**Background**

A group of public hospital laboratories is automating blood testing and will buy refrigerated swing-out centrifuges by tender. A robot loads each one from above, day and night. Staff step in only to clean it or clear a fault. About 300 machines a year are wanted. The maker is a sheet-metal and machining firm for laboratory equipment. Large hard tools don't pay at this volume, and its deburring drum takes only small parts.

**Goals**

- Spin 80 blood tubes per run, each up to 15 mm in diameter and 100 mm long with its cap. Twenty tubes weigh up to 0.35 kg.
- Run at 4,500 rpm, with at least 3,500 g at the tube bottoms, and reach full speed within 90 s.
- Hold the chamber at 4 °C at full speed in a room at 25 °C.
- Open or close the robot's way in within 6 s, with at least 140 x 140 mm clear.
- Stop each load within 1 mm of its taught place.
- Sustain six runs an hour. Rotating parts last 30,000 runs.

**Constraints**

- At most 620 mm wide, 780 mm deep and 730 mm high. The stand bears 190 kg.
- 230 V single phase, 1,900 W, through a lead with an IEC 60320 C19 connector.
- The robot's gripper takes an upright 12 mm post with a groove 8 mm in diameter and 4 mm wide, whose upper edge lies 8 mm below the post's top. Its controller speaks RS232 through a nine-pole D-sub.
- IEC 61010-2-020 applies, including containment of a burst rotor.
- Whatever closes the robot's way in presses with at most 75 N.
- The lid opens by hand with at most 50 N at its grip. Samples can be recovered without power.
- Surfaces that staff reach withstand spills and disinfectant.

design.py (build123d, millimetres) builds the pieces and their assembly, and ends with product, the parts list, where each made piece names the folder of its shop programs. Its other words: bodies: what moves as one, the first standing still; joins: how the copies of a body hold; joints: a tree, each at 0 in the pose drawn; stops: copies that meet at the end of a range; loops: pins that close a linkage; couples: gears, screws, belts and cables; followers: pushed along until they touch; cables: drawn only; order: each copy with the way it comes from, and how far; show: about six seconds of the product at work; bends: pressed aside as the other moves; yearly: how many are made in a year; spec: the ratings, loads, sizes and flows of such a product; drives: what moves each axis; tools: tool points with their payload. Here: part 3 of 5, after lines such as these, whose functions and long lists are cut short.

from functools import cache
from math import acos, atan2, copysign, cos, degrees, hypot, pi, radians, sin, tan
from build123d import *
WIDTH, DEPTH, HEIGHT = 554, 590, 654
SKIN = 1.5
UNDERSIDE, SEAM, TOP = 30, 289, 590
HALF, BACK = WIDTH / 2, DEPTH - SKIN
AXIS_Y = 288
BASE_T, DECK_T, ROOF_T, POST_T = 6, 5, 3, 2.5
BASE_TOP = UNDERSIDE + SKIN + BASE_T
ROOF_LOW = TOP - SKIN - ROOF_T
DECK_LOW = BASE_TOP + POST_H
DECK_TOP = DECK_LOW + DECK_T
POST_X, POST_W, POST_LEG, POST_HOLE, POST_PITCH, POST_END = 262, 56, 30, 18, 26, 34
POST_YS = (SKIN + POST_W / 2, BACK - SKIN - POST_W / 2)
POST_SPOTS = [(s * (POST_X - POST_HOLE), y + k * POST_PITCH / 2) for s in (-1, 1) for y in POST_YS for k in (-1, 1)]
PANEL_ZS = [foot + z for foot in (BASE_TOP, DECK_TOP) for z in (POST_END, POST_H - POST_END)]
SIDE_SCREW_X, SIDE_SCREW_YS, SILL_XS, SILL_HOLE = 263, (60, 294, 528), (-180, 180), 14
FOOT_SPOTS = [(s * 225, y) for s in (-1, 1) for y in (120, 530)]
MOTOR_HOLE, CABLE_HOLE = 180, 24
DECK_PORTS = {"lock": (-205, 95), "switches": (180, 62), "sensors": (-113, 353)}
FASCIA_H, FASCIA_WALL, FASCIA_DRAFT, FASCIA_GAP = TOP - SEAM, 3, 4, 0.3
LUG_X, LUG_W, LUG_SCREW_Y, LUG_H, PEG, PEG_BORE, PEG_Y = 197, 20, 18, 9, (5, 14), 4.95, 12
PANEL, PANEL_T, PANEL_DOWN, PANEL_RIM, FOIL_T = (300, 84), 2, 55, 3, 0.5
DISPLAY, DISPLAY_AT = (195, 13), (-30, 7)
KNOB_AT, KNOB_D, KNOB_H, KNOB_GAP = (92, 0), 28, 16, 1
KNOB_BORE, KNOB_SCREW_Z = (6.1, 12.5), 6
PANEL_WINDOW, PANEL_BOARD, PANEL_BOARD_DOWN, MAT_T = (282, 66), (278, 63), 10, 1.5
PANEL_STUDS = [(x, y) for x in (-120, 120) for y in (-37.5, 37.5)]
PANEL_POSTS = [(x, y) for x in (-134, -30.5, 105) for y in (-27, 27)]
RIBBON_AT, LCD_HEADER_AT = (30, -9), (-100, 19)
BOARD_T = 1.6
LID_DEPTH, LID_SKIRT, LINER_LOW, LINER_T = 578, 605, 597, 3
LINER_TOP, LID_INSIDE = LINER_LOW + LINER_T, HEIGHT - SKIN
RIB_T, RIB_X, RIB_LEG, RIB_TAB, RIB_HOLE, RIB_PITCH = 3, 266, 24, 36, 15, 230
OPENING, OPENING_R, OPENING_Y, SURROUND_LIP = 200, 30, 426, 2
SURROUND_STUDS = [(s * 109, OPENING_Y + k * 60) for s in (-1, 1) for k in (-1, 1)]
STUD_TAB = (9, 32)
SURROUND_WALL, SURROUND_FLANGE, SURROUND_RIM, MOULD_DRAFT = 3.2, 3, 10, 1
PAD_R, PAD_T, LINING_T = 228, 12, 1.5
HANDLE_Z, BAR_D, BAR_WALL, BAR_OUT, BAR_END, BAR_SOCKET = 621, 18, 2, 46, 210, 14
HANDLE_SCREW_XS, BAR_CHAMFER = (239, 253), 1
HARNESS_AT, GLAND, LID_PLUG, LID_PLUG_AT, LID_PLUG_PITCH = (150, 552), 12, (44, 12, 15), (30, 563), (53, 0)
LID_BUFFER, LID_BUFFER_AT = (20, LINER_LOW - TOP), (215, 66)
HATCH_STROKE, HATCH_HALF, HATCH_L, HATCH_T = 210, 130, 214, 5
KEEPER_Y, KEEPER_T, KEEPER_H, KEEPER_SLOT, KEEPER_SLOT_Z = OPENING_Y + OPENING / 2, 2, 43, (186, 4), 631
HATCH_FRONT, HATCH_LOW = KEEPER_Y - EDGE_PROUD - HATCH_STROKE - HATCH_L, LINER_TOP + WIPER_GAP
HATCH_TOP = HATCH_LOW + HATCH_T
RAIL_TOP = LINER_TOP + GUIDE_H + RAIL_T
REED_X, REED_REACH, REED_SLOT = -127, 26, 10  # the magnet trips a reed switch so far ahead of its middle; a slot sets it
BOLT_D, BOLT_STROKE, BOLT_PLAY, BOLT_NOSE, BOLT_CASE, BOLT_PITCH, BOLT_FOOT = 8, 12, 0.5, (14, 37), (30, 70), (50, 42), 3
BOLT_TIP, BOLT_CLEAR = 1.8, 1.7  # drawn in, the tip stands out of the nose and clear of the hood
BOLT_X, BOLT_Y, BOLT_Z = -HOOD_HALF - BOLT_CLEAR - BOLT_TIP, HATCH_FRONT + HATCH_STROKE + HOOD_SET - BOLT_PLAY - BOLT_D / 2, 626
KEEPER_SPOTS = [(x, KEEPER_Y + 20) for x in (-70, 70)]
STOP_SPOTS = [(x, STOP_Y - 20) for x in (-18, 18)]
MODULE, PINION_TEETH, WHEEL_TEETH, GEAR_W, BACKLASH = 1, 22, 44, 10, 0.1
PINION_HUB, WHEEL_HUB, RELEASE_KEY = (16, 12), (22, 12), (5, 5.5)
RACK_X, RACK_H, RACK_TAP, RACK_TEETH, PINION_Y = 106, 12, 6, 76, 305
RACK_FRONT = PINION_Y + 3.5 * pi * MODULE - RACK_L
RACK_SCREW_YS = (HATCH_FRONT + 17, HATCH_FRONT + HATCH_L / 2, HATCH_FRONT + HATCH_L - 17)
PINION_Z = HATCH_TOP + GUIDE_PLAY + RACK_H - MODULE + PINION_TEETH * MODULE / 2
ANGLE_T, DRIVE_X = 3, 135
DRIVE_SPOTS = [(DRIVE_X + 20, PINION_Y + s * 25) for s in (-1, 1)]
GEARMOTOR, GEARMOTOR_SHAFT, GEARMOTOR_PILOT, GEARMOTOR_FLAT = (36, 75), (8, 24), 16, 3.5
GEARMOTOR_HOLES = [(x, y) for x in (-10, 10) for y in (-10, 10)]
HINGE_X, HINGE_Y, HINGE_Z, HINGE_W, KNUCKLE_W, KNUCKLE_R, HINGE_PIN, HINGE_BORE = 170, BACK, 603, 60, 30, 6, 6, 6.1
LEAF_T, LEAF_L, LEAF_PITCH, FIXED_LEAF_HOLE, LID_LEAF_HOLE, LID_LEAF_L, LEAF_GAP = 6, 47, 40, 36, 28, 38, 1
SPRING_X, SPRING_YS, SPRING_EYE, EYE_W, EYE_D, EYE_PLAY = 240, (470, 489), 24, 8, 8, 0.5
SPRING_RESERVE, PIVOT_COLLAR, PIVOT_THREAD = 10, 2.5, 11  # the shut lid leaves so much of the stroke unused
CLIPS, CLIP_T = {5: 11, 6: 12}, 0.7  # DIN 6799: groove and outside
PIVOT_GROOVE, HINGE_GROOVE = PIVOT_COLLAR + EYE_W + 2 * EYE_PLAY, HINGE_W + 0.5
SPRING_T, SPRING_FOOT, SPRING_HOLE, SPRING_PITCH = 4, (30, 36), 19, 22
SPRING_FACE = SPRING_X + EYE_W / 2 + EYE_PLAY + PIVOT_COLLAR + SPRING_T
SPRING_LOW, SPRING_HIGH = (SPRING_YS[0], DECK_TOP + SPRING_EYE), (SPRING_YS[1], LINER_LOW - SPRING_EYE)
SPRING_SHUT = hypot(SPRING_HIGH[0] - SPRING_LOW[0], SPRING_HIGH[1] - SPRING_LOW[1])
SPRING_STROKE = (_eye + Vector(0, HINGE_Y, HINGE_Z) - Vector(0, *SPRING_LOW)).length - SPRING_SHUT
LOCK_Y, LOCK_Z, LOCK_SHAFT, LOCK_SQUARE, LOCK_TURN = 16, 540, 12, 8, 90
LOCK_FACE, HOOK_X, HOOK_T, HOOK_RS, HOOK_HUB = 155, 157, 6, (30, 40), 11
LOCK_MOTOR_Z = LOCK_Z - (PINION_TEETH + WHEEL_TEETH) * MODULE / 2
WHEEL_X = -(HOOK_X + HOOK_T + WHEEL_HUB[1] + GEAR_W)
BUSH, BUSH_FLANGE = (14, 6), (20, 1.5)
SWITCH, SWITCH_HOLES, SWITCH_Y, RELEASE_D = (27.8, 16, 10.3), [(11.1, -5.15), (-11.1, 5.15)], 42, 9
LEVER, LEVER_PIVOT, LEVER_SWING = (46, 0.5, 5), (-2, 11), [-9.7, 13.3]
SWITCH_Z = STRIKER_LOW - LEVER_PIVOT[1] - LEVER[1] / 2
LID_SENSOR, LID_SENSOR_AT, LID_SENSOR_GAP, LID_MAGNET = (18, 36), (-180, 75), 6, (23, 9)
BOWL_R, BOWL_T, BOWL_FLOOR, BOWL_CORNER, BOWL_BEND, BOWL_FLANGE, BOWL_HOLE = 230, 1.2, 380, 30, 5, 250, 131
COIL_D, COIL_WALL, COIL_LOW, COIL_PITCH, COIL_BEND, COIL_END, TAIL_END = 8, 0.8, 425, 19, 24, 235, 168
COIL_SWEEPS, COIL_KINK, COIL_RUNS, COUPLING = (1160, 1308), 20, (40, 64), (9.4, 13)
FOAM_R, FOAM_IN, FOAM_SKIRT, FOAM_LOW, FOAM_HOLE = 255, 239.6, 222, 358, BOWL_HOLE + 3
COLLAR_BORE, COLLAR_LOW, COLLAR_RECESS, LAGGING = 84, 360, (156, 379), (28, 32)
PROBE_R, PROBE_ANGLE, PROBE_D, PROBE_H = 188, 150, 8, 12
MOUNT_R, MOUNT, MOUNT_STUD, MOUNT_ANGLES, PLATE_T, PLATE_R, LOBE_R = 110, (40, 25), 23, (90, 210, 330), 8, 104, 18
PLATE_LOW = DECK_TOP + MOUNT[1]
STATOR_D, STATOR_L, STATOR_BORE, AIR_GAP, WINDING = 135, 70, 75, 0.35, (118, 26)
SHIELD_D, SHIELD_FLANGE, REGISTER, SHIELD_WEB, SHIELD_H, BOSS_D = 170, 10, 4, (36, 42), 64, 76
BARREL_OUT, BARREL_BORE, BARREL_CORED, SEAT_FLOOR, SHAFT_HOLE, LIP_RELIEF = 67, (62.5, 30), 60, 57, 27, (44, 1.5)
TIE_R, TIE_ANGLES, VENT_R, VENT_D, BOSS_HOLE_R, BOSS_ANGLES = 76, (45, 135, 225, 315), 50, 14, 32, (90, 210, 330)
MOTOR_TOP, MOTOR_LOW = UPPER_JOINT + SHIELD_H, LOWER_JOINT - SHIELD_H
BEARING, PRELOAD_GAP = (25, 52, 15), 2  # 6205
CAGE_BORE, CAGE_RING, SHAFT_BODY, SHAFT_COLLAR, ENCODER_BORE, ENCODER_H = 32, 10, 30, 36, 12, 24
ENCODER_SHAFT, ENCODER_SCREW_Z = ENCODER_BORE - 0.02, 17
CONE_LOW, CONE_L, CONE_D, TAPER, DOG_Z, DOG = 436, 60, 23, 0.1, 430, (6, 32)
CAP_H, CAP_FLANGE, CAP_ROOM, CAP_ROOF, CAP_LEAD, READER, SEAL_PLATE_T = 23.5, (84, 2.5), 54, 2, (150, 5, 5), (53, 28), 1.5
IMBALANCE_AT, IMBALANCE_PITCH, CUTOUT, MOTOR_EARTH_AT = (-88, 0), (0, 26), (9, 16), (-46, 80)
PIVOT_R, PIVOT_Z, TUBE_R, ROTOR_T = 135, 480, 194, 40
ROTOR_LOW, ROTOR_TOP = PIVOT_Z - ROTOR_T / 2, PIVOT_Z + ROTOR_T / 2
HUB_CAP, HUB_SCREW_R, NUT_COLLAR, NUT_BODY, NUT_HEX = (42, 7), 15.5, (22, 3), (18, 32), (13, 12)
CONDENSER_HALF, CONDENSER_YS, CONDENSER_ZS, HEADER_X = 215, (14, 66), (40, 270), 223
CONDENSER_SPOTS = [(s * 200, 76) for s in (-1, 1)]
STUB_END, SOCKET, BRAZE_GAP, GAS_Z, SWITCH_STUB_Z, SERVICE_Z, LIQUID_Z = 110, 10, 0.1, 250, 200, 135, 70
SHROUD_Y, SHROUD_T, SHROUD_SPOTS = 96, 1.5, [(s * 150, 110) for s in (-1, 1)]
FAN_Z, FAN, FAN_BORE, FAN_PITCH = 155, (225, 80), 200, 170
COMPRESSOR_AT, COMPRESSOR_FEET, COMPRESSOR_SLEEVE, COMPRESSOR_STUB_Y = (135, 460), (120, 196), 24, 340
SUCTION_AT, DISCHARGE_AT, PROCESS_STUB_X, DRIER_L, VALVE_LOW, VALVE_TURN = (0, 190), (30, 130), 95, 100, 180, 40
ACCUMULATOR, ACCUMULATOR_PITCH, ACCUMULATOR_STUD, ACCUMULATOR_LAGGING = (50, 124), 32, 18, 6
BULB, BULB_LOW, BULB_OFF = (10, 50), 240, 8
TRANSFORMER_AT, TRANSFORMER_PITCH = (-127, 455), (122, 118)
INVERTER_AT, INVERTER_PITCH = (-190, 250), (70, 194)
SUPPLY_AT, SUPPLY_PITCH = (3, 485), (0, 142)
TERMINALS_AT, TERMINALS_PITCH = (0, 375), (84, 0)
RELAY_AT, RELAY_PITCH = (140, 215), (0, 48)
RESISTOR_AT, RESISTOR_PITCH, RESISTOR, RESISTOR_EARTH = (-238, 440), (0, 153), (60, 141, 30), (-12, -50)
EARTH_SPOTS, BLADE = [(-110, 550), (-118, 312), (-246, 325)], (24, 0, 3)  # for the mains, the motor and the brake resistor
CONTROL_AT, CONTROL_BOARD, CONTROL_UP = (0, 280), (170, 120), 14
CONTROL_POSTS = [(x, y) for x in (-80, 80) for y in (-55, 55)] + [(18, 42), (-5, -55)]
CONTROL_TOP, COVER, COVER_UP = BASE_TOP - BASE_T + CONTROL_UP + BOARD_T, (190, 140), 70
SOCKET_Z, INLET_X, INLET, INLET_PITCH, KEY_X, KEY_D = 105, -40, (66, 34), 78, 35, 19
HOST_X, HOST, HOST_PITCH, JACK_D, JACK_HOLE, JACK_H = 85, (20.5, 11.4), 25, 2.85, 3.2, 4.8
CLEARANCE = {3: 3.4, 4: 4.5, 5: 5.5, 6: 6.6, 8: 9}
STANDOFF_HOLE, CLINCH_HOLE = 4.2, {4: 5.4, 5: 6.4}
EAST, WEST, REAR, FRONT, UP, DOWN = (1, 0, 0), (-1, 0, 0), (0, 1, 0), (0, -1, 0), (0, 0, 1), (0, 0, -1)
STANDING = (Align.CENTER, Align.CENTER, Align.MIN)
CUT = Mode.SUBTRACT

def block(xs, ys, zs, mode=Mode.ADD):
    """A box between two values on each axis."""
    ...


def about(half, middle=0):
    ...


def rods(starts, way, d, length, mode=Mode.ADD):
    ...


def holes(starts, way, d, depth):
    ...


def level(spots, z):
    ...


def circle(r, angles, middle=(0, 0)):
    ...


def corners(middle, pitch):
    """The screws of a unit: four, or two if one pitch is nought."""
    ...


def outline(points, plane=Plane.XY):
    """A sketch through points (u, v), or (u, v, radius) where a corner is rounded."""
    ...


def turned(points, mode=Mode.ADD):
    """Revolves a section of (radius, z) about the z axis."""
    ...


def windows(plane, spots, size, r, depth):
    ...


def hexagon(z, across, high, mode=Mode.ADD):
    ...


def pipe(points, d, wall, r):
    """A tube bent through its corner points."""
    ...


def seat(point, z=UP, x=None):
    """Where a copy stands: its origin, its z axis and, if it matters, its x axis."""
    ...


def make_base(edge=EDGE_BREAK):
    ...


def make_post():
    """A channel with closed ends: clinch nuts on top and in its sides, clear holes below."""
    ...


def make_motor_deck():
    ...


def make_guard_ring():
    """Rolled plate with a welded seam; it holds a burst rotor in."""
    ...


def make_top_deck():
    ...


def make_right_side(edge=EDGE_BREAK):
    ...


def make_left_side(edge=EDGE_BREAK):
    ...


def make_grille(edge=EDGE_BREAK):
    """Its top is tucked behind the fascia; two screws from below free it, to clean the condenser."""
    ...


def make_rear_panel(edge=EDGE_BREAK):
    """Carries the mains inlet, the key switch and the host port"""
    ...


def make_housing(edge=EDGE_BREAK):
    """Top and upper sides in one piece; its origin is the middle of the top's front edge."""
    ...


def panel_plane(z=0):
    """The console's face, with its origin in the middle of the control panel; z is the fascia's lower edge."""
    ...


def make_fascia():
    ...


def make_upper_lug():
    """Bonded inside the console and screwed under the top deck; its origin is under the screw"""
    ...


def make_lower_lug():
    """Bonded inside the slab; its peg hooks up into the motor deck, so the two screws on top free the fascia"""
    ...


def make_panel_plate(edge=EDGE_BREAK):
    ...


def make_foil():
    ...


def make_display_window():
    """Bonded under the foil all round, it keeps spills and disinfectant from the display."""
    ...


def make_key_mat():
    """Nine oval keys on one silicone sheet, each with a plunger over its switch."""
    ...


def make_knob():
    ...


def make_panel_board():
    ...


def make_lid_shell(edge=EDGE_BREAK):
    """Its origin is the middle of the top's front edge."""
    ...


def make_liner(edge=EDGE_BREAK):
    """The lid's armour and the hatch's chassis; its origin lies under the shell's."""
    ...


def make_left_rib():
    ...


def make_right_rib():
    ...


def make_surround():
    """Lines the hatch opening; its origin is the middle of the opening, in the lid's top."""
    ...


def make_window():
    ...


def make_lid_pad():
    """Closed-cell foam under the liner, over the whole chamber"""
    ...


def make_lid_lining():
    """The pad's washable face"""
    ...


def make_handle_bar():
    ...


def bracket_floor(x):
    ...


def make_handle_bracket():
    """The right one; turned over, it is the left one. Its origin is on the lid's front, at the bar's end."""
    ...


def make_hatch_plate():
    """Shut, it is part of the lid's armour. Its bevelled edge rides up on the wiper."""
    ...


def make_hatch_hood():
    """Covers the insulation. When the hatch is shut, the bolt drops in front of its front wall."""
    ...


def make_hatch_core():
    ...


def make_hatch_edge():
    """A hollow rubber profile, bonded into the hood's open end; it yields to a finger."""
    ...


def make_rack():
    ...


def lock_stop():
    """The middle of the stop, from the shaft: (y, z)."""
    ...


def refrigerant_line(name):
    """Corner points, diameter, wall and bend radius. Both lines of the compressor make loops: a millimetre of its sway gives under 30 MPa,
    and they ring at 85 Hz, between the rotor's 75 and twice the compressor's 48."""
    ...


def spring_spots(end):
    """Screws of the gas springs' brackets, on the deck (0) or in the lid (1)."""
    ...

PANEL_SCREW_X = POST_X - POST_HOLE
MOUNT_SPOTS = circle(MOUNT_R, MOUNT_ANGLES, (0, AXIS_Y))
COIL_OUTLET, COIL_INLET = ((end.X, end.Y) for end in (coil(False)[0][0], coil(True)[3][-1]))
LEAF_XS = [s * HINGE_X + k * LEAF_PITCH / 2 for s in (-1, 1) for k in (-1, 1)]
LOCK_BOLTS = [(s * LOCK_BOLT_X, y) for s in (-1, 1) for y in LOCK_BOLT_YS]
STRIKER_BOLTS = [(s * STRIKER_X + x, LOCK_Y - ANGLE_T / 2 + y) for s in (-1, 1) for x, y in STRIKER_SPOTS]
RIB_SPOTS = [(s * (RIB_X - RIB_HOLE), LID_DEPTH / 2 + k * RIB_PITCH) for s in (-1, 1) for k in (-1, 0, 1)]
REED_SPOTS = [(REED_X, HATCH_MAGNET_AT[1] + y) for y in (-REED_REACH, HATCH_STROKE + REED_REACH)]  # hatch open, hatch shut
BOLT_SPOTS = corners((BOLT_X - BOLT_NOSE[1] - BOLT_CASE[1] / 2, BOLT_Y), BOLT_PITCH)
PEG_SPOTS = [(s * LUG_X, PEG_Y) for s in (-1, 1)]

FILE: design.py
CONTROL_SPOTS = [(CONTROL_AT[0] + x, CONTROL_AT[1] + y) for x, y in CONTROL_POSTS]
SOCKET_SCREW_XS, JACK_SPOTS = about(INLET_PITCH / 2, INLET_X), corners((0, 0), (HOST_PITCH, 0))
UNIT_SPOTS = [*corners(INVERTER_AT, INVERTER_PITCH), *corners(SUPPLY_AT, SUPPLY_PITCH), *corners(TERMINALS_AT, TERMINALS_PITCH), *corners(RELAY_AT, RELAY_PITCH),
              *corners(RESISTOR_AT, RESISTOR_PITCH)]


# Standard parts. Heads: diameter and height; nuts: across flats and height.
HEADS = {"ISO7380": {3: (5.7, 1.65), 4: (7.6, 2.2), 5: (9.5, 2.75), 6: (10.5, 3.3), 8: (14, 4.4)},
         "ISO4762": {3: (5.5, 3), 4: (7, 4), 5: (8.5, 5), 6: (10, 6), 8: (13, 8)}}
NUTS = {3: (5.5, 2.4), 4: (7, 3.2), 5: (8, 4.7), 6: (10, 5.2), 8: (13, 6.8), 10: (16, 5)}  # M10 is a thin one
NYLON_TOP, CLINCH_BODY = {5: 6.2, 6: 7, 8: 9.2}, {4: 7.9, 5: 8.7}


def sleeve(d, bore, low, high):
    turned([(bore / 2, low), (d / 2, low), (d / 2, high), (bore / 2, high)])


@cache
def make_screw(name):
    """By its standard and size, such as ISO7380 M4x8."""
    kind, size = name.split()
    d, length = map(int, size[1:].split("x"))
    tip = [(0, -length), (0.4 * d, -length), (d / 2, 0.1 * d - length)]
    if kind == "ISO4026":
        top, head = 0, [(d / 2, 0)]
    elif kind == "ISO10642":
        top, head = 0, [(d / 2, -0.62 * d), (1.12 * d, 0)]
    else:
        across, top = HEADS[kind][d]
        crown = [(across / 2, 0.15 * top), (0.42 * across, 0.6 * top), (0.26 * across, top)] if kind == "ISO7380" else [(across / 2, top)]
        head = [(d / 2, 0), (across / 2, 0), *crown]
    with BuildPart() as screw:
        turned(tip + head + [(0, top)])
        hexagon(top, (0.75 if kind == "ISO4762" else 0.5) * d, -0.4 * d, CUT)
    return screw.part


def make_nut(d):
    with BuildPart() as nut:
        hexagon(0, *NUTS[d])
        holes([(0, 0, 0)], UP, d, NUTS[d][1])
    return nut.part


def make_lock_nut(d):
    with BuildPart() as nut:
        add(make_nut(d))
        sleeve(0.93 * NUTS[d][0], d, NUTS[d][1], NYLON_TOP[d])
    return nut.part


def make_clinch_nut(d):
    with BuildPart() as nut:
        sleeve(CLINCH_HOLE[d], d, -0.9, 0)
        sleeve(CLINCH_BODY[d], d, 0, 2)
    return nut.part


def make_gland():
    with BuildPart() as gland:
        hexagon(0, 15, 3.5)
        turned([(0, -8), (GLAND / 2, -8), (GLAND / 2, 5.5), (8.4, 5.5), (8.4, 17), (GLAND / 2, 22), (0, 22)])
        holes([(0, 0, -8)], UP, 5.6, 30)
    return gland.part


def make_earth_tab():
    """A 6.3 blade, stepped off its weld foot."""
    with BuildPart() as tab:
        block(about(13), about(5), (0, 0.8))
        block((12.2, 13), about(3.15), (0, BLADE[2]))
        block((12.2, BLADE[0]), about(3.15), about(0.4, BLADE[2]))
    return tab.part


def make_v_ring():
    """Stretched on the shaft under the hub; its lip runs on the seal plate."""
    bore, high = CONE_D / 2 - 0.3, 5.5
    with BuildPart() as ring:
        turned([(bore, high), (14.5, high), (15.5, 3), (13, 3), (15.8, -0.3), (14.8, -0.3), (bore, 3)])
    return ring.part


def make_sleeve(d, bore, high, low=0):
    """Washers, standoffs, inserts and, with no bore, pins, studs, buffers and magnets."""
    with BuildPart() as part:
        sleeve(d, bore, low, high)
    return part.part


def make_weld_stud():
    with BuildPart() as stud:
        with BuildSketch():
            RectangleRounded(*STUD_TAB, 2)
        extrude(amount=0.8)
        sleeve(4, 0, 0, 8)
    return stud.part


def make_earth_lug():
    with BuildPart() as lug:
        block((0, 10), about(2.5), (0, 1))
        rods([(8, 0, 2.5)], EAST, 5, 10)
        sleeve(10, 0, 0, 1)
        holes([(0, 0, 0)], UP, 5.3, 1)
    return lug.part


def make_bearing_ring(outer):
    """The outer ring is drawn with its balls, the inner one with their race."""
    bore, d, wide = BEARING
    gap = 0.05 * outer
    land, floor = 16.8 + gap, 15.8 + gap
    race = [(land, 0), (land, 4.5 + gap), (floor, 5.5 + gap), (floor, wide - 5.5 - gap), (land, wide - 4.5 - gap), (land, wide)]
    side = d / 2 if outer else bore / 2
    with BuildPart() as ring:
        turned([(side, 0), *race, (side, wide)])
    return ring.part


def make_wave_spring():
    """Three waves, drawn 0.2 into the ring that they press on."""
    t, rise = 0.6, (PRELOAD_GAP + 0.2 - 0.6) / 2
    with BuildPart() as spring:
        rims = [Edge.make_spline([Vector(*circle(r, [a])[0], rise * (1 + cos(radians(3 * a))) - 0.2) for a in range(0, 360, 10)], periodic=True)
                for r in (LIP_RELIEF[0] / 2, BEARING[1] / 2 - 0.3)]
        add(Solid.extrude(Face.make_surface_from_curves(*rims), (0, 0, t)))
    return spring.part


def grooved(d, low, at, groove):
    """A pin's shank from low, with the groove for its clip."""
    turned([(0, low), (d / 2, low), (d / 2, at), (groove / 2, at), (groove / 2, at + CLIP_T + 0.05), (d / 2, at + CLIP_T + 0.05), (d / 2, at + 2.5), (d / 2 - 0.5, at + 3), (0, at + 3)])


def make_spring_pivot():
    with BuildPart() as stud:
        sleeve(6, 0, -PIVOT_THREAD, 0)
        hexagon(0, 11, PIVOT_COLLAR)
        grooved(EYE_D - 0.04, PIVOT_COLLAR, PIVOT_GROOVE, 6)
    return stud.part


def make_hinge_pin():
    with BuildPart() as pin:
        sleeve(10, 0, -2, 0)
        grooved(HINGE_PIN - 0.02, 0, HINGE_GROOVE, 5)
    return pin.part


def make_clip(groove):
    """An E-clip, open toward +x."""
    with BuildPart() as clip:
        sleeve(CLIPS[groove], groove, 0, CLIP_T)
        block((0, CLIPS[groove]), about(0.43 * groove), (0, CLIP_T), CUT)
    return clip.part


def make_spacer():
    with BuildPart() as spacer:
        hexagon(0, 5.5, COVER_UP)
        sleeve(3, 0, -6, 0)
        holes([(0, 0, COVER_UP)], DOWN, 3, 8)
    return spacer.part


def make_jack_post():
    with BuildPart() as post:
        hexagon(0, 4.75, JACK_H)
        sleeve(JACK_D, 0, -6, 0)
        holes([(0, 0, JACK_H)], DOWN, JACK_D, 4)
    return post.part


def make_bush():
    with BuildPart() as bush:
        sleeve(BUSH[0], LOCK_SHAFT + 0.03, -BUSH[1], 0)
        sleeve(BUSH_FLANGE[0], LOCK_SHAFT + 0.03, 0, BUSH_FLANGE[1])
    return bush.part


def make_grommet(hole, wall):
    r = hole / 2
    with BuildPart() as grommet:
        turned([(r - 2.5, -wall - 1.5), (r + 1, -wall - 1.5), (r + 1, -wall), (r, -wall), (r, 0), (r + 2, 0), (r + 2, 2), (r - 2.5, 2)])
    return grommet.part


# Bought units

def make_foot():
    with BuildPart() as foot:
        turned([(0, 0), (22, 0), (22, 14, 3), (9, 18), (5, 18), (5, 50), (0, 50)])
        hexagon(18, 14, 5)
    return foot.part


def make_mount():
    with BuildPart() as mount:
        r, high = MOUNT[0] / 2, MOUNT[1]
        turned([(0, -MOUNT_STUD), (4, -MOUNT_STUD), (4, 0), (r, 0), (r, 3), (r - 2, high / 2, 20), (r, high - 3), (r, high), (4, high), (4, high - 11), (0, high - 11)])
    return mount.part


def make_stator():
    with BuildPart() as stator:
        sleeve(STATOR_D - 0.04, STATOR_BORE, 0, STATOR_L)
        inner, outer, over = STATOR_BORE / 2 + 3, WINDING[0] / 2, WINDING[1]
        turned([(inner, -over, 6), (outer, -over, 8), (outer, STATOR_L + over, 8), (inner, STATOR_L + over, 6)])
    return stator.part


def make_cage():
    with BuildPart() as cage:
        sleeve(STATOR_BORE - 2 * AIR_GAP, CAGE_BORE, 0, STATOR_L)
        sleeve(STATOR_BORE - 5, CAGE_BORE, -CAGE_RING, STATOR_L + CAGE_RING)
    return cage.part


def make_encoder():
    with BuildPart() as encoder:
        turned([(0, ENCODER_H), (26, ENCODER_H), (26, 3), (BOSS_D / 2, 3), (BOSS_D / 2, 0), (10.5, 0), (10.5, 8), (20, 8), (20, 13), (10.5, 13), (10.5, ENCODER_H - 1), (0, ENCODER_H - 1)])
        holes(level(circle(BOSS_HOLE_R, BOSS_ANGLES), 0), UP, CLEARANCE[4], 3)
        holes([(0, 0, ENCODER_SCREW_Z)], REAR, CLEARANCE[4], BOSS_D)
    return encoder.part


def make_encoder_disc():
    with BuildPart() as disc:
        sleeve(20.8, ENCODER_BORE, 1, ENCODER_H - 3)
        sleeve(38, ENCODER_BORE, 10, 11)
        holes([(0, 0, ENCODER_SCREW_Z)], REAR, 3, 11)
    return disc.part


def make_gearmotor():
    d, length = GEARMOTOR
    with BuildPart() as case:
        turned([(0, -length), (d / 2 - 1, -length, 2), (d / 2 - 1, -32), (d / 2, -32), (d / 2, 0), (GEARMOTOR_PILOT / 2, 0), (GEARMOTOR_PILOT / 2, 2), (0, 2)])
        holes([(0, 0, 2)], DOWN, GEARMOTOR_SHAFT[0] + 0.1, 16)
        holes(level(GEARMOTOR_HOLES, 0), DOWN, 3, 7)
    return case.part

def make_gearmotor_output():
    d, length = GEARMOTOR_SHAFT
    with BuildPart() as output:
        sleeve(d - 0.02, 0, -13.9, length)
        block((GEARMOTOR_FLAT, d), about(d), (5, length), CUT)
    return output.part


def spring_eye():
    rods([(-EYE_W / 2, 0, 0)], EAST, 16, EYE_W)
    rods([(0, 0, 0)], UP, 7.9, 22)
    holes([(-EYE_W / 2, 0, 0)], EAST, EYE_D + 0.1, EYE_W)


def make_spring_cylinder():
    end = SPRING_SHUT - SPRING_RESERVE - 23
    with BuildPart() as cylinder:
        spring_eye()
        turned([(0, 20), (9, 20, 2), (9, end, 2), (4.05, end), (4.05, end - 9), (7.5, end - 9), (7.5, 24), (0, 24)])
    return cylinder.part


def make_spring_rod():
    piston = 32 + SPRING_RESERVE + SPRING_STROKE
    with BuildPart() as rod:
        spring_eye()
        rods([(0, 0, 20)], UP, 8, piston - 20)
        rods([(0, 0, piston)], UP, 14.9, 8)
    return rod.part


def make_reed_switch():
    with BuildPart() as reed:
        block((-4, 10), about(12), (0, 4))
        block((4.5, 10), about(12), (4, 7))
        with BuildSketch():
            SlotCenterToCenter(REED_SLOT, CLEARANCE[3], rotation=90)
        extrude(amount=4, mode=CUT)
    return reed.part


def make_bolt_case():
    """Its origin is the mouth of its nose; y points up."""
    (d, nose), (wide, long), foot = BOLT_NOSE, BOLT_CASE, LINER_TOP - BOLT_Z
    with BuildPart() as case:
        sleeve(d, 0, -nose, 0)
        block(about(wide / 2), (foot, wide / 2), (-nose - long, -nose))
        block(about(BOLT_PITCH[1] / 2 + 6), (foot, foot + BOLT_FOOT), (-nose - long, -nose))
        holes([(y - BOLT_Y, foot, x - BOLT_X) for x, y in BOLT_SPOTS], REAR, CLEARANCE[3], BOLT_FOOT)
        holes([(0, 0, 0)], DOWN, BOLT_D + 0.1, 50)
        holes([(0, 0, -50)], DOWN, 12, BOLT_STROKE + 4)
    return case.part


def make_bolt():
    """Drawn in; let go, it rides on the hood's side until the hatch is shut."""
    with BuildPart() as bolt:
        turned([(0, -54 - BOLT_STROKE), (5.9, -54 - BOLT_STROKE), (5.9, -50 - BOLT_STROKE), (BOLT_D / 2, -50 - BOLT_STROKE), (BOLT_D / 2, BOLT_TIP, 1), (0, BOLT_TIP)])
    return bolt.part


def make_microswitch():
    (long, high, wide), (x, y) = SWITCH, LEVER_PIVOT
    with BuildPart() as switch:
        block(about(long / 2), about(high / 2), (0, wide))
        block(about(3, x), (0, y + 2.5), (0, wide))
        block(about(3, x), (high / 2, y + 2.5), about(LEVER[2] / 2 + 0.1, wide / 2), CUT)
        rods([(x, y, 0)], UP, 2, wide)
        holes(level(SWITCH_HOLES, 0), UP, 3.2, wide)
    return switch.part


def make_switch_lever():
    """As the shut lid holds it: it rises 6.5 more, trips 3 before here, and can go 4.5 further down."""
    (long, t, wide), (x, y), tail = LEVER, LEVER_PIVOT, -SWITCH[0] / 2
    low = (SWITCH[2] - wide) / 2
    with BuildPart() as lever:
        block((tail, tail + long), about(t / 2, y), (low, low + wide))
        rods([(x, y, low)], UP, 3.5, wide)
        holes([(x, y, low)], UP, 2.1, wide)
    return lever.part


def make_unit(size, pitch, d, foot=2):
    """A box that stands on a foot plate with holes for its screws."""
    plate = [max(s, p + 3 * d) for s, p in zip(size, pitch)]
    with BuildPart() as unit:
        block(about(size[0] / 2), about(size[1] / 2), (0, size[2]))
        fillet(unit.edges().filter_by(Axis.Z), 2)
        block(about(plate[0] / 2), about(plate[1] / 2), (0, foot))
        holes(level(corners((0, 0), pitch), 0), UP, CLEARANCE[d], foot)
    return unit.part


def make_transformer():
    with BuildPart() as transformer:
        block(about(75), about(68), (0, 3))
        block(about(75), about(46), (3, 130))
        with BuildSketch(Plane.XZ), Locations((0, 66)):
            RectangleRounded(98, 76, 14)
        extrude(amount=72, both=True)
        block(about(40), (-40, -24), (130, 144))
        holes(level(corners((0, 0), TRANSFORMER_PITCH), 0), UP, CLEARANCE[6], 3)
    return transformer.part


def make_inverter():
    with BuildPart() as inverter:
        add(make_unit((90, 176, 8), INVERTER_PITCH, 4))
        block((-15, 45), about(88), (8, 150))
        for z in range(14, 150, 12):
            block((-45, -15), about(88), (z, z + 2))
    return inverter.part


def make_resistor():
    """The base is its heat sink: with a stop from full speed every six minutes it stays under 100 C."""
    with BuildPart() as resistor:
        add(make_unit(RESISTOR, RESISTOR_PITCH, 4))
        holes(level([RESISTOR_EARTH], RESISTOR[2]), DOWN, 5, 9)
    return resistor.part


def stub(start, way, length, d):
    """A brazing socket for a tube of d."""
    end = Vector(start) + Vector(way) * length
    rods([start], way, d + 3, length)
    holes([end], -Vector(way), d + BRAZE_GAP, SOCKET)
    holes([end], -Vector(way), d - 2, length)


def make_condenser():
    (front, rear), (low, high) = CONDENSER_YS, (z - BASE_TOP for z in CONDENSER_ZS)
    with BuildPart() as condenser:
        with Locations((0, (front + rear) / 2, low)), GridLocations((2 * CONDENSER_HALF - 2) / 53, 0, 54, 1):
            Box(2, rear - front, high - low, align=STANDING)
        block(about(CONDENSER_HALF), (front + 20, rear - 20), (low, high))
        for x, y in CONDENSER_SPOTS:
            block(about(15, x), (rear - 20, rear), (0, low + 2))
            block(about(12, x), (rear, y + 7), (0, 2))
        block((CONDENSER_HALF, HEADER_X + 7), (front + 8, rear), (low + 10, high - 5))
        holes(level(CONDENSER_SPOTS, 0), UP, CLEARANCE[4], 2)
        for z, d in ((GAS_Z, 8), (SWITCH_STUB_Z, 6), (SERVICE_Z, 6), (LIQUID_Z, 6)):
            stub((HEADER_X, rear, z - BASE_TOP), REAR, STUB_END - rear, d)
    return condenser.part


def make_compressor():
    front = COMPRESSOR_STUB_Y - COMPRESSOR_AT[1]
    feet = corners((0, 0), COMPRESSOR_FEET)
    with BuildPart() as compressor:
        with BuildSketch(Plane.XY.offset(20)):
            SlotOverall(200, 160, rotation=90)
        extrude(amount=190)
        fillet(compressor.edges().group_by(Axis.Z)[-1], 60)
        fillet(compressor.edges().group_by(Axis.Z)[0], 25)
        for s in (-1, 1):
            extrude(outline([(-75, s * 112, 8), (75, s * 112, 8), (60, s * 50), (-60, s * 50)], Plane.XY.offset(20)), 3, dir=UP)
        rods(level(feet, 0), UP, 26, COMPRESSOR_SLEEVE)
        holes(level(feet, 0), UP, CLEARANCE[6], COMPRESSOR_SLEEVE)
        block((-102, -70), about(35), (60, 130))
        for (x, z), d in ((SUCTION_AT, 10), (DISCHARGE_AT, 8)):
            stub((x, -60, z - BASE_TOP), FRONT, -front - 60, d)
        stub((70, 0, SERVICE_Z - BASE_TOP), EAST, PROCESS_STUB_X - 70, 6)
    return compressor.part


def make_drier():
    with BuildPart() as drier:
        turned([(2, 0), (3, 0), (3, 16), (10, 26), (10, DRIER_L - 26), (4.5, DRIER_L - 16), (4.5, DRIER_L), (2, DRIER_L)])
        holes([(0, 0, DRIER_L)], DOWN, 6 + BRAZE_GAP, SOCKET)
    return drier.part


def valve_body(mode=Mode.ADD):
    high = COIL_END + SOCKET - VALVE_LOW
    turned([(2, 0), (4.5, 0), (4.5, 16), (10, 20), (10, high - 20), (6.5, high - 16), (6.5, high), (2, high)], mode)
    rods([(-6, 0, high / 2)], WEST, 14, 16, mode)
    rods([(-22, 0, high / 2)], WEST, 32, 10, mode)


def make_expansion_valve():
    with BuildPart() as valve:
        valve_body()
        holes([(0, 0, 0)], UP, 6 + BRAZE_GAP, SOCKET)
        holes([(0, 0, COIL_END + SOCKET - VALVE_LOW)], DOWN, COIL_D + BRAZE_GAP, SOCKET)
    return valve.part


def make_valve_lagging():
    """Tape on the valve and the coil's inlet, up to the deck."""
    with BuildPart() as lagging:
        sleeve(LAGGING[1], COIL_D + BRAZE_GAP, 0, DECK_LOW - VALVE_LOW)
        valve_body(CUT)
    return lagging.part


def make_accumulator():
    """Catches what liquid leaves the coil, and meters its oil back to the compressor."""
    d, high = ACCUMULATOR
    with BuildPart() as accumulator:
        turned([(0, -ACCUMULATOR_STUD), (4, -ACCUMULATOR_STUD), (4, 0), (d / 2, 0, 10), (d / 2, high, 2), (0, high)])
        for s, tube in ((-1, COIL_D), (1, refrigerant_line("suction")[1])):
            stub((0, s * ACCUMULATOR_PITCH / 2, high), UP, TAIL_END + SOCKET - BASE_TOP - high, tube)
    return accumulator.part


def make_bulb():
    """Feels the coil's outlet for the expansion valve; its origin is on the tube's axis."""
    d, long = BULB
    with BuildPart() as bulb:
        rods([(-BULB_OFF, 0, 0)], UP, d, long)
        block((-BULB_OFF, 0), about(d / 2), about(6, long / 2))
        holes([(0, 0, 0)], UP, COIL_D, long)
    return bulb.part


def make_accumulator_lagging():
    """Tape on the accumulator, and on the coil's outlet and the bulb up to the deck."""
    top, inlet, bulb = TAIL_END + SOCKET - BASE_TOP, -ACCUMULATOR_PITCH / 2, BULB_LOW - BASE_TOP
    with BuildPart() as lagging:
        rods([(0, 0, 0)], UP, ACCUMULATOR[0] + 2 * ACCUMULATOR_LAGGING, top)
        with BuildSketch(Plane.XY.offset(top)), Locations((-BULB_OFF / 2, inlet)):
            SlotCenterToCenter(BULB_OFF, LAGGING[0])
        extrude(amount=DECK_LOW - BASE_TOP - top)
        holes([(0, 0, 0)], UP, *ACCUMULATOR)
        holes([(0, y, ACCUMULATOR[1]) for y in (inlet, -inlet)], UP, refrigerant_line("suction")[1] + 3, top - ACCUMULATOR[1])
        holes([(0, inlet, top)], UP, COIL_D + BRAZE_GAP, DECK_LOW)
        block((-BULB_OFF - BULB[0] / 2, 0), about(BULB[0] / 2, inlet), (bulb, bulb + BULB[1]), CUT)
        holes([(-BULB_OFF, inlet, bulb + 5)], WEST, 3, LAGGING[0])  # the capillary
    return lagging.part


def make_suction_lagging():
    """Tape from the compressor to the accumulator."""
    (first, *bends, last), d, _, r = refrigerant_line("suction")
    return pipe([(first[0], COMPRESSOR_STUB_Y, first[2]), *bends, (*last[:2], TAIL_END + SOCKET)], LAGGING[0], (LAGGING[0] - d - BRAZE_GAP) / 2, r)


def make_service_valve():
    """Through these the circuit is evacuated and charged; drawn with its cap."""
    with BuildPart() as valve:
        turned([(2, 0), (3, 0), (3, 22), (5.5, 22), (5.5, 40), (0, 40), (0, 22), (2, 22)])
        hexagon(30, 14, 8)
    return valve.part


def make_probe():
    """Its tip stands in the chamber's air; its rubber sleeve seals the bowl's floor."""
    with BuildPart() as probe:
        turned([(0, FOAM_LOW - BOWL_FLOOR), (PROBE_D / 2, FOAM_LOW - BOWL_FLOOR), (PROBE_D / 2, BOWL_T), (7, BOWL_T), (7, BOWL_T + 2), (2, BOWL_T + 2), (2, PROBE_H, 1.5), (0, PROBE_H)])
    return probe.part


def make_pressure_switch():
    with BuildPart() as switch:
        turned([(0, 0), (3, 0), (3, 26), (12, 30), (12, 42), (9, 42), (9, 58), (0, 58)])
    return switch.part


def make_fan():
    d, deep = FAN
    screws = corners((0, 0), (FAN_PITCH,) * 2)
    with BuildPart() as frame:
        with BuildSketch():
            RectangleRounded(d, d, 24)
        extrude(amount=deep)
        holes([(0, 0, 0)], UP, FAN_BORE, deep)
        with Locations((0, 0, deep - 6)), PolarLocations(0, 2, 45, 180):
            Box(FAN_BORE + 4, 8, 6, align=STANDING)
        for r in range(48, FAN_BORE // 2, 9):  # finger guard
            sleeve(2 * r + 2, 2 * r - 2, deep - 2, deep)
        turned([(0, 12), (28, 12), (28, deep - 10), (40, deep - 10), (40, deep), (0, deep)])
        holes(level(screws, 0), UP, 4, 12)
    return frame.part


def make_impeller():
    with BuildPart() as impeller:
        turned([(0, 6), (40, 6, 5), (40, FAN[1] - 11), (28.1, FAN[1] - 11), (28.1, 11.9), (0, 11.9)])
        with PolarLocations(0, 5), Locations(Location((66, 0, 38), (35, 0, 0))):
            Box(62, 56, 2)
        rods([(0, 0, 0)], UP, FAN_BORE - 4, FAN[1], Mode.INTERSECT)
    return impeller.part


def make_socket(window, pitch, deep):
    """A panel socket that is screwed from outside: its mouth in the window, its flange behind the panel."""
    with BuildPart() as socket:
        block(about(pitch / 2 + 4), about(window[1] / 2 + 1), (-6, 0))
        with BuildSketch(Plane.XY.offset(-deep)):
            RectangleRounded(window[0] - 0.6, window[1] - 0.6, 1)
        extrude(amount=deep + SKIN + 2)
        windows(Plane.XY.offset(SKIN - 4), [(0, 0)], (window[0] - 4, window[1] - 4), 1, 6)
        holes(level(corners((0, 0), (pitch, 0)), 0), DOWN, 3, 6)
    return socket.part


def make_host_port():
    """A DE-9 socket: its flange behind the panel, its shell 6.1 high."""
    with BuildPart() as socket:
        block(about(15.4), about(6.25), (-1, 0))
        block(about(9.6), about(5.4), (-10, -1))
        extrude(outline([(-7.35, -3.95, 2.5), (7.35, -3.95, 2.5), (8.75, 3.95, 2.5), (-8.75, 3.95, 2.5)]), 6.1, dir=UP)
        rods(level(JACK_SPOTS, 0), DOWN, 5, 6)
        holes(level(JACK_SPOTS, 0), DOWN, JACK_D, 6)
    return socket.part


def make_key_switch():
    with BuildPart() as switch:
        turned([(0, -24), (KEY_D / 2, -24), (KEY_D / 2, 0), (11.5, 0), (11.5, 2), (9, 4), (0, 4)])
        block(about(1), about(4), (1, 4), CUT)
    return switch.part


def make_key_nut():
    with BuildPart() as nut:
        hexagon(0, 22, 3)
        holes([(0, 0, 0)], UP, KEY_D, 3)
    return nut.part


def make_display():
    x, y = DISPLAY_AT
    with BuildPart() as display:
        block(about(DISPLAY[0] / 2 + 7, x), (y - 11, y + 15), (-6.5, -0.3))
        block(about(20, LCD_HEADER_AT[0]), about(1.25, LCD_HEADER_AT[1]), (-PANEL_BOARD_DOWN, -6.5))
    return display.part


def make_knob_encoder():
    with BuildPart() as encoder:
        block(about(6), about(6), (-PANEL_BOARD_DOWN, -3.5))
        sleeve(7, 6.1, -3.5, 2)
    return encoder.part


def make_knob_shaft():
    with BuildPart() as shaft:
        sleeve(6, 0, -3.45, 15)
        block(about(3), (-3, -1.5), (5, 15), CUT)
    return shaft.part


def make_hook_sensor():
    with BuildPart() as sensor:
        sleeve(8, 0, -22, 1)
        hexagon(-ANGLE_T - 4, 13, 4)
    return sensor.part


def make_lid_sensor():
    """It reads its coded magnet through the liner; its origin is under the top deck."""
    face = LINER_TOP - LID_SENSOR_GAP - ROOF_LOW
    with BuildPart() as sensor:
        sleeve(LID_SENSOR[0], 0, face - LID_SENSOR[1], face)
        hexagon(-4, 24, 4)
    return sensor.part


# Where the copies stand
PANEL_PLANE = panel_plane(SEAM)
ON_PANEL = PANEL_PLANE.location
ON_AXIS = lambda z: Location((0, AXIS_Y, z))
ON_BASE = lambda spot: Location((*spot, BASE_TOP))
HALF_TURN, UPSIDE_DOWN = Rot(0, 0, 180), Rot(0, 180, 0)
BUCKET_SEATS = [ON_AXIS(PIVOT_Z) * Rot(0, 0, 90 * k) * Pos(0, PIVOT_R, 0) for k in range(4)]
SPRING_WAY = Vector(0, SPRING_HIGH[0] - SPRING_LOW[0], SPRING_HIGH[1] - SPRING_LOW[1]).normalized()
HATCH_DRIVE = seat((DRIVE_X + ANGLE_T, PINION_Y, PINION_Z), WEST, UP)
LOCK_DRIVE = seat((ANGLE_T - LOCK_FACE, LOCK_Y, LOCK_MOTOR_Z), WEST, FRONT)
HATCH_PINION = seat((RACK_X, PINION_Y, PINION_Z), EAST, UP)
LOCK_PINION = seat((WHEEL_X, LOCK_Y, LOCK_MOTOR_Z), EAST, FRONT)
SWITCH_SEAT = seat((LOCK_FACE - ANGLE_T, SWITCH_Y, SWITCH_Z), WEST, FRONT)
BOLT_SEAT = seat((BOLT_X, BOLT_Y, BOLT_Z), EAST, REAR)
HOST_SEAT = seat((HOST_X, BACK, SOCKET_Z), REAR, WEST)
VALVE_SEAT = ON_AXIS(VALVE_LOW) * Pos(*COIL_INLET, 0) * Rot(0, 0, VALVE_TURN)
LOCK_STOP = seat(Vector(LOCK_FACE, LOCK_Y, LOCK_Z) + Vector(0, *lock_stop()), EAST)
ENCODER_SEAT = ON_AXIS(MOTOR_LOW) * UPSIDE_DOWN
KNOB_SEAT = ON_PANEL * Pos(*KNOB_AT, PANEL_T + FOIL_T + KNOB_GAP)
COIL_WAY = Vector(REAR).rotate(Axis.Z, COIL_SWEEPS[0] + COIL_KINK)
SIDES = (-1, 1)
HINGE_PINS = [seat((s * (HINGE_X + HINGE_W / 2), HINGE_Y, HINGE_Z), (-s, 0, 0), FRONT) for s in SIDES]
SPRING_PIVOTS = [seat((s * (SPRING_FACE - SPRING_T), *eye), (-s, 0, 0), FRONT) for eye in (SPRING_LOW, SPRING_HIGH) for s in SIDES]
EARTH_LUGS = [ON_BASE(EARTH_SPOTS[0]), *[ON_BASE(spot) * Rot(0, 0, 90) for spot in EARTH_SPOTS[1:]], ON_BASE(RESISTOR_AT) * Pos(*RESISTOR_EARTH, RESISTOR[2]) * Rot(0, 0, -90),
              ON_AXIS(PLATE_LOW + PLATE_T) * Pos(*MOTOR_EARTH_AT, 0) * HALF_TURN]


def seats(points, way, x=None):
    return [seat(p, way, x) for p in points]


def on_axis(r, angles, z):
    return level(circle(r, angles, (0, AXIS_Y)), z)


# Screws: their size, and the seats of their heads. Those of motor, rotor, fan, lock and hatch that go into metal are bought with a locking patch (DIN 267-28),
# which also seals the threads that pass through the liner; listed by their plain size
SCREWS = {
    "Post foot screw": ("ISO7380 M5x8", seats(level(POST_SPOTS, BASE_TOP + POST_T), UP)),
    "Deck screw": ("ISO7380 M5x12", seats(level(POST_SPOTS, DECK_TOP + POST_T), UP)),
    "Top screw": ("ISO7380 M5x10", seats(level(POST_SPOTS, TOP), UP)),
    "Side screw": ("ISO7380 M4x8", seats([(s * SIDE_SCREW_X, y, UNDERSIDE) for s in SIDES for y in SIDE_SCREW_YS], DOWN)),
    "Grille screw": ("ISO7380 M4x8", seats([(x, SILL_HOLE, UNDERSIDE) for x in SILL_XS], DOWN)),
    "Rear screw": ("ISO7380 M4x8", seats([(x, DEPTH - SILL_HOLE, UNDERSIDE) for x in SILL_XS], DOWN) + seats([(s * PANEL_SCREW_X, DEPTH, z) for s in SIDES for z in PANEL_ZS], REAR)),
    "Socket screw": ("ISO7380 M3x6", seats([(x, DEPTH, SOCKET_Z) for x in SOCKET_SCREW_XS], REAR)),
    "Fascia screw": ("ISO7380 M4x10", seats([(s * LUG_X, LUG_SCREW_Y, TOP) for s in SIDES], UP)),
    "Panel board screw": ("ISO7380 M3x6", [ON_PANEL * seat(p, DOWN) for p in level(PANEL_POSTS, -PANEL_BOARD_DOWN - BOARD_T)]),
    "Knob screw": ("ISO4026 M3x10", [KNOB_SEAT * seat((0, -11.5, KNOB_SCREW_Z), FRONT)]),
    "Unit screw": ("ISO7380 M4x8", seats(level(UNIT_SPOTS, BASE_TOP + 2), UP)),
    "Condenser screw": ("ISO7380 M4x8", seats(level(CONDENSER_SPOTS, BASE_TOP + 2), UP)),
    "Shroud screw": ("ISO7380 M4x8", seats(level(SHROUD_SPOTS, BASE_TOP + SHROUD_T), UP)),
    "Fan screw": ("ISO7380 M4x10", seats([(x, SHROUD_Y - SHROUD_T, z) for x, z in corners((0, FAN_Z), (FAN_PITCH,) * 2)], FRONT)),
    "Transformer screw": ("ISO4762 M6x10", seats(level(corners(TRANSFORMER_AT, TRANSFORMER_PITCH), BASE_TOP + 3), UP)),
    "Compressor screw": ("ISO4762 M6x30", seats(level(corners(COMPRESSOR_AT, COMPRESSOR_FEET), BASE_TOP + COMPRESSOR_SLEEVE), UP)),
    "Earth screw": ("ISO7380 M5x8", [lug * Pos(0, 0, 1) for lug in EARTH_LUGS]),
    "Control board screw": ("ISO7380 M3x6", seats(level(CONTROL_SPOTS[4:], CONTROL_TOP), UP)),
    "Drip cover screw": ("ISO7380 M3x6", seats(level(CONTROL_SPOTS[:4], CONTROL_TOP + COVER_UP + SKIN), UP)),
    "Tie bolt": ("ISO4762 M6x100", seats(on_axis(TIE_R, TIE_ANGLES, PLATE_LOW + PLATE_T), UP)),
    "Mount screw": ("ISO7380 M8x16", seats(level(MOUNT_SPOTS, PLATE_LOW + PLATE_T), UP)),
    "Encoder screw": ("ISO7380 M4x10", seats(on_axis(BOSS_HOLE_R, BOSS_ANGLES, MOTOR_LOW - 3), DOWN)),
    "Encoder set screw": ("ISO4026 M3x4", [ENCODER_SEAT * seat((0, ENCODER_SHAFT / 2 + 4, ENCODER_SCREW_Z), REAR)]),
    "Imbalance screw": ("ISO7380 M3x6", [ON_AXIS(PLATE_LOW + PLATE_T + 2) * Pos(*p, 0) for p in corners(IMBALANCE_AT, IMBALANCE_PITCH)]),
    "Sensor cap screw": ("ISO7380 M4x35", seats(on_axis(BOSS_HOLE_R, BOSS_ANGLES, MOTOR_TOP + CAP_H + SEAL_PLATE_T), UP)),
    "Hub cap screw": ("ISO7380 M3x12", seats(on_axis(HUB_SCREW_R, BOSS_ANGLES, ROTOR_TOP + HUB_CAP[1]), UP)),
    "Lock bolt": ("ISO7380 M5x8", seats(level(LOCK_BOLTS, ROOF_LOW + ROOF_T), UP)),
    "Lock stop": ("ISO4762 M5x10", [LOCK_STOP]),
    "Lock motor screw": ("ISO10642 M3x8", [LOCK_DRIVE * Pos(x, y, ANGLE_T) for x, y in GEARMOTOR_HOLES]),
    "Lock shaft screw": ("ISO4762 M5x10", [seat((WHEEL_X - 1.2, LOCK_Y, LOCK_Z), WEST), seat((HOOK_X + HOOK_T + 1.2, LOCK_Y, LOCK_Z), EAST)]),
    "Switch screw": ("ISO4762 M3x14", [SWITCH_SEAT * Pos(*p, SWITCH[2]) for p in SWITCH_HOLES]),
    "Pinion screw": ("ISO4026 M4x4", [p * seat((GEARMOTOR_FLAT + 4, 0, GEAR_W + PINION_HUB[1] / 2), EAST) for p in (HATCH_PINION, LOCK_PINION)]),
    "Hatch motor screw": ("ISO10642 M3x8", [HATCH_DRIVE * Pos(x, y, ANGLE_T) for x, y in GEARMOTOR_HOLES]),
    "Drive bracket screw": ("ISO7380 M3x6", seats(level(DRIVE_SPOTS, LINER_TOP + ANGLE_T), UP)),
    "Keeper screw": ("ISO7380 M3x5", seats(level(KEEPER_SPOTS + STOP_SPOTS, LINER_TOP + KEEPER_T), UP)),
    "Lid plug screw": ("ISO7380 M3x5", seats(level(corners(LID_PLUG_AT, LID_PLUG_PITCH), LINER_TOP + 2), UP)),
    "Reed screw": ("ISO7380 M3x8", seats(level(REED_SPOTS, RAIL_TOP + 4), UP)),
    "Lid magnet screw": ("ISO7380 M3x12", seats(level([LID_SENSOR_AT], LINER_TOP + LID_MAGNET[1]), UP)),
    "Bolt screw": ("ISO7380 M3x6", seats(level(BOLT_SPOTS, LINER_TOP + BOLT_FOOT), UP)),
    "Rack screw": ("ISO10642 M3x10", seats([(RACK_X + GEAR_W / 2, y, HATCH_LOW) for y in RACK_SCREW_YS], DOWN)),
    "Liner screw": ("ISO7380 M4x8", seats(level(RIB_SPOTS, LINER_LOW), DOWN)),
    "Striker screw": ("ISO7380 M5x8", seats(level(STRIKER_BOLTS, LINER_LOW - ANGLE_T), DOWN)),
    "Handle screw": ("ISO7380 M4x12", seats([(s * x, SKIN + RIB_T, HANDLE_Z) for s in SIDES for x in HANDLE_SCREW_XS], REAR)),
    "Lid leaf screw": ("ISO10642 M5x12", seats([(x, LID_DEPTH - SKIN + LEAF_T, HINGE_Z + LID_LEAF_HOLE) for x in LEAF_XS], REAR)),
    "Fixed leaf screw": ("ISO10642 M5x12", seats([(x, BACK + LEAF_T, HINGE_Z - FIXED_LEAF_HOLE) for x in LEAF_XS], REAR)),
    "Spring deck screw": ("ISO7380 M4x10", seats(level(spring_spots(0), DECK_LOW), DOWN)),
    "Spring lid screw": ("ISO7380 M4x8", seats(level(spring_spots(1), LINER_TOP), UP)),
}


def behind(name, grip, hosts, first=0):
    """Clinch nuts for a set of screws: their thread, their seats beyond the grip, and the copy that each sits in."""
    size, places = SCREWS[name]
    places = places[first:]
    return int(size.split(" M")[1][0]), [p * Pos(0, 0, -grip) * UPSIDE_DOWN for p in places], [host for host in hosts for _ in range(len(places) // len(hosts))]


def posts(*numbers):
    return [f"Post-{k}" for k in numbers]


# Clinch nuts give thin sheet its threads
CLINCH_NUTS = {
    "Deck nut": behind("Deck screw", 2 * POST_T + DECK_T, posts(1, 2, 3, 4)),
    "Top nut": behind("Top screw", SKIN + ROOF_T + POST_T, posts(5, 6, 7, 8)),
    "Rear nut": behind("Rear screw", 2 * SKIN + POST_T, posts(2, 6, 4, 8), 2),
    "Lock bracket nut": behind("Lock bolt", ROOF_T + ANGLE_T, ["Left lock bracket-1", "Right lock bracket-1"]),
    "Fixed leaf nut": behind("Fixed leaf screw", LEAF_T + ROOF_T, ["Top deck-1"]),
    "Lid leaf nut": behind("Lid leaf screw", LEAF_T + LINER_T, ["Lid liner-1"]),
    "Striker nut": behind("Striker screw", ANGLE_T + LINER_T, ["Lid liner-1"]),
    "Rib nut": behind("Liner screw", LINER_T + RIB_T, ["Left rib-1", "Right rib-1"]),
}

# Each panel and the motor deck has an earth lead of its own: its tab, and the tab on the base
BONDS = {
    "Right side-1": (seat((HALF - SKIN, 130, 200), WEST, DOWN), seat((226, 130, BASE_TOP), UP, EAST)),
    "Left side-1": (seat((SKIN - HALF, 130, 200), EAST, DOWN), seat((-226, 130, BASE_TOP), UP, WEST)),
    "Rear panel-1": (seat((-150, BACK, 125), FRONT, DOWN), seat((-150, 543, BASE_TOP), UP, REAR)),
    "Grille-1": (seat((-120, SKIN, 280), REAR, WEST), seat((-245, 110, BASE_TOP), UP, FRONT)),
    "Housing-1": (seat((SKIN - HALF, 130, 440), EAST, DOWN), seat((-250, 190, BASE_TOP), UP, FRONT)),
    "Motor deck-1": (seat((-250, 262, DECK_LOW), DOWN, FRONT), seat((-250, 262, BASE_TOP), UP, FRONT)),
}
# The lid is earthed to the motor deck through its harness
LID_BOND = {"Lid liner-1": seat((-45, LID_PLUG_AT[1], LINER_TOP), UP, EAST), "Motor deck-1": seat((72, HARNESS_AT[1], DECK_LOW), DOWN, EAST)}
EARTH_TABS = [(tabs[k], "Base-1" if k else panel) for k in (0, 1) for panel, tabs in BONDS.items()] + [(tab, host) for host, tab in LID_BOND.items()]


def placed(piece, places):
    return [place * piece for place in places]


def screws(name):
    size, places = SCREWS[name]
    return placed(make_screw(size), places)


def clinch_nuts(name):
    d, places, _ = CLINCH_NUTS[name]
    return placed(make_clinch_nut(d), places)


if __name__ == "__main__":
    assembly = Compound(children=[
        Pos(0, 0, BASE_TOP - BASE_T) * make_base(),  # Base-1
        *placed(make_foot(), seats(level(FOOT_SPOTS, 0), UP)),  # Foot
        *placed(make_nut(10), seats(level(FOOT_SPOTS, BASE_TOP - BASE_T), DOWN)),  # Foot nut
        *placed(make_post(), [seat((s * POST_X, y, z), UP, (-s, 0, 0)) for z in (BASE_TOP, DECK_TOP) for s in SIDES for y in POST_YS]),  # Post
        Pos(0, 0, DECK_LOW) * make_motor_deck(),  # Motor deck-1
        ON_AXIS(DECK_TOP) * make_guard_ring(),  # Guard ring-1
        *placed(make_grommet(CABLE_HOLE, DECK_T), seats(level(DECK_PORTS.values(), DECK_TOP), UP)),  # Deck grommet
        Pos(0, 0, ROOF_LOW) * make_top_deck(),  # Top deck-1
        Pos(HALF, 0, UNDERSIDE) * make_right_side(),  # Right side-1
        Pos(-HALF, 0, UNDERSIDE) * make_left_side(),  # Left side-1
        Pos(0, 0, UNDERSIDE) * make_grille(),  # Grille-1
        Pos(0, DEPTH, UNDERSIDE) * make_rear_panel(),  # Rear panel-1
        Pos(0, 0, TOP) * make_housing(),  # Housing-1
        Pos(*HARNESS_AT, TOP) * make_grommet(CABLE_HOLE, SKIN + ROOF_T),  # Roof grommet-1
        *placed(make_gland(), [Pos(*HARNESS_AT, z) for z in (DECK_TOP, LINER_TOP)]),  # Harness gland
        Pos(0, 0, SEAM) * make_fascia(),  # Fascia-1
        *placed(make_upper_lug(), [Pos(s * LUG_X, LUG_SCREW_Y, ROOF_LOW) for s in SIDES]),  # Upper lug

        *placed(make_lower_lug(), [Pos(s * LUG_X, 0, DECK_LOW) for s in SIDES]),  # Lower lug
        *placed(make_sleeve(5, 4, 0, -8), [Pos(s * LUG_X, LUG_SCREW_Y, ROOF_LOW) for s in SIDES]),  # Lug insert
        *placed(make_sleeve(PEG[0], 0, PEG[1]), seats(level(PEG_SPOTS, DECK_LOW - LUG_H), UP)),  # Lug peg
        ON_PANEL * make_panel_plate(),  # Panel plate-1
        ON_PANEL * Pos(0, 0, PANEL_T) * make_foil(),  # Panel foil-1
        ON_PANEL * Pos(*DISPLAY_AT, 0) * make_display_window(),  # Display window-1
        ON_PANEL * make_key_mat(),  # Key mat-1
        *placed(make_sleeve(3, 0, 10), [ON_PANEL * seat(p, DOWN) for p in level(PANEL_STUDS, PANEL_T)]),  # Panel stud
        *placed(make_nut(3), [ON_PANEL * seat(p, DOWN) for p in level(PANEL_STUDS, -FASCIA_WALL)]),  # Panel nut
        *placed(make_sleeve(STANDOFF_HOLE, 3, PANEL_T + PANEL_BOARD_DOWN), [ON_PANEL * seat(p, DOWN) for p in level(PANEL_POSTS, PANEL_T)]),  # Panel standoff
        ON_PANEL * Pos(0, 0, -PANEL_BOARD_DOWN - BOARD_T) * make_panel_board(),  # Panel board-1
        ON_PANEL * make_display(),  # Display-1
        ON_PANEL * Pos(*KNOB_AT, 0) * make_knob_encoder(),  # Knob encoder-1
        ON_PANEL * Pos(*KNOB_AT, 0) * make_knob_shaft(),  # Knob shaft-1
        KNOB_SEAT * make_knob(),  # Knob-1
        Pos(0, 0, HEIGHT) * make_lid_shell(),  # Lid shell-1
        Pos(0, 0, LINER_LOW) * make_liner(),  # Lid liner-1
        Pos(-RIB_X, 0, LINER_TOP) * make_left_rib(),  # Left rib-1
        Pos(RIB_X, 0, LINER_TOP) * make_right_rib(),  # Right rib-1
        *placed(make_sleeve(LID_BUFFER[0], 0, 0, -LID_BUFFER[1]), [Pos(s * LID_BUFFER_AT[0], LID_BUFFER_AT[1], LINER_LOW) for s in SIDES]),  # Lid buffer
        Pos(*LID_PLUG_AT, LINER_TOP) * make_unit(LID_PLUG, LID_PLUG_PITCH, 3),  # Lid plug-1
        ON_AXIS(LINER_LOW - PAD_T) * make_lid_pad(),  # Lid pad-1
        ON_AXIS(LINER_LOW - PAD_T - LINING_T) * make_lid_lining(),  # Lid lining-1
        Pos(0, OPENING_Y, HEIGHT) * make_surround(),  # Hatch surround-1
        *placed(make_weld_stud(), seats(level(SURROUND_STUDS, LID_INSIDE), DOWN, EAST)),  # Surround stud
        *placed(make_nut(4), seats(level(SURROUND_STUDS, LID_INSIDE - SURROUND_FLANGE), DOWN)),  # Surround nut
        *placed(make_window(), [ON_AXIS(LID_INSIDE), ON_AXIS(LINER_LOW)]),  # Sight window
        Pos(0, -BAR_OUT, HANDLE_Z) * make_handle_bar(),  # Handle bar-1
        *placed(make_handle_bracket(), [seat((s * BAR_END, 0, HANDLE_Z), (0, 0, s), (s, 0, 0)) for s in SIDES]),  # Handle bracket
        *placed(make_nut(4), seats([(s * x, -bracket_floor(x - BAR_END - 2), HANDLE_Z) for s in SIDES for x in HANDLE_SCREW_XS], FRONT, EAST)),  # Handle nut
        Pos(0, HATCH_FRONT, HATCH_LOW) * make_hatch_plate(),  # Hatch plate-1
        Pos(0, HATCH_FRONT, HATCH_TOP) * make_hatch_hood(),  # Hatch hood-1
        Pos(0, HATCH_FRONT, HATCH_TOP) * make_hatch_core(),  # Hatch core-1
        Pos(0, HATCH_FRONT + HATCH_L, HATCH_TOP) * make_hatch_edge(),  # Hatch edge-1
        Pos(RACK_X, RACK_FRONT, HATCH_TOP) * make_rack(),  # Hatch rack-1
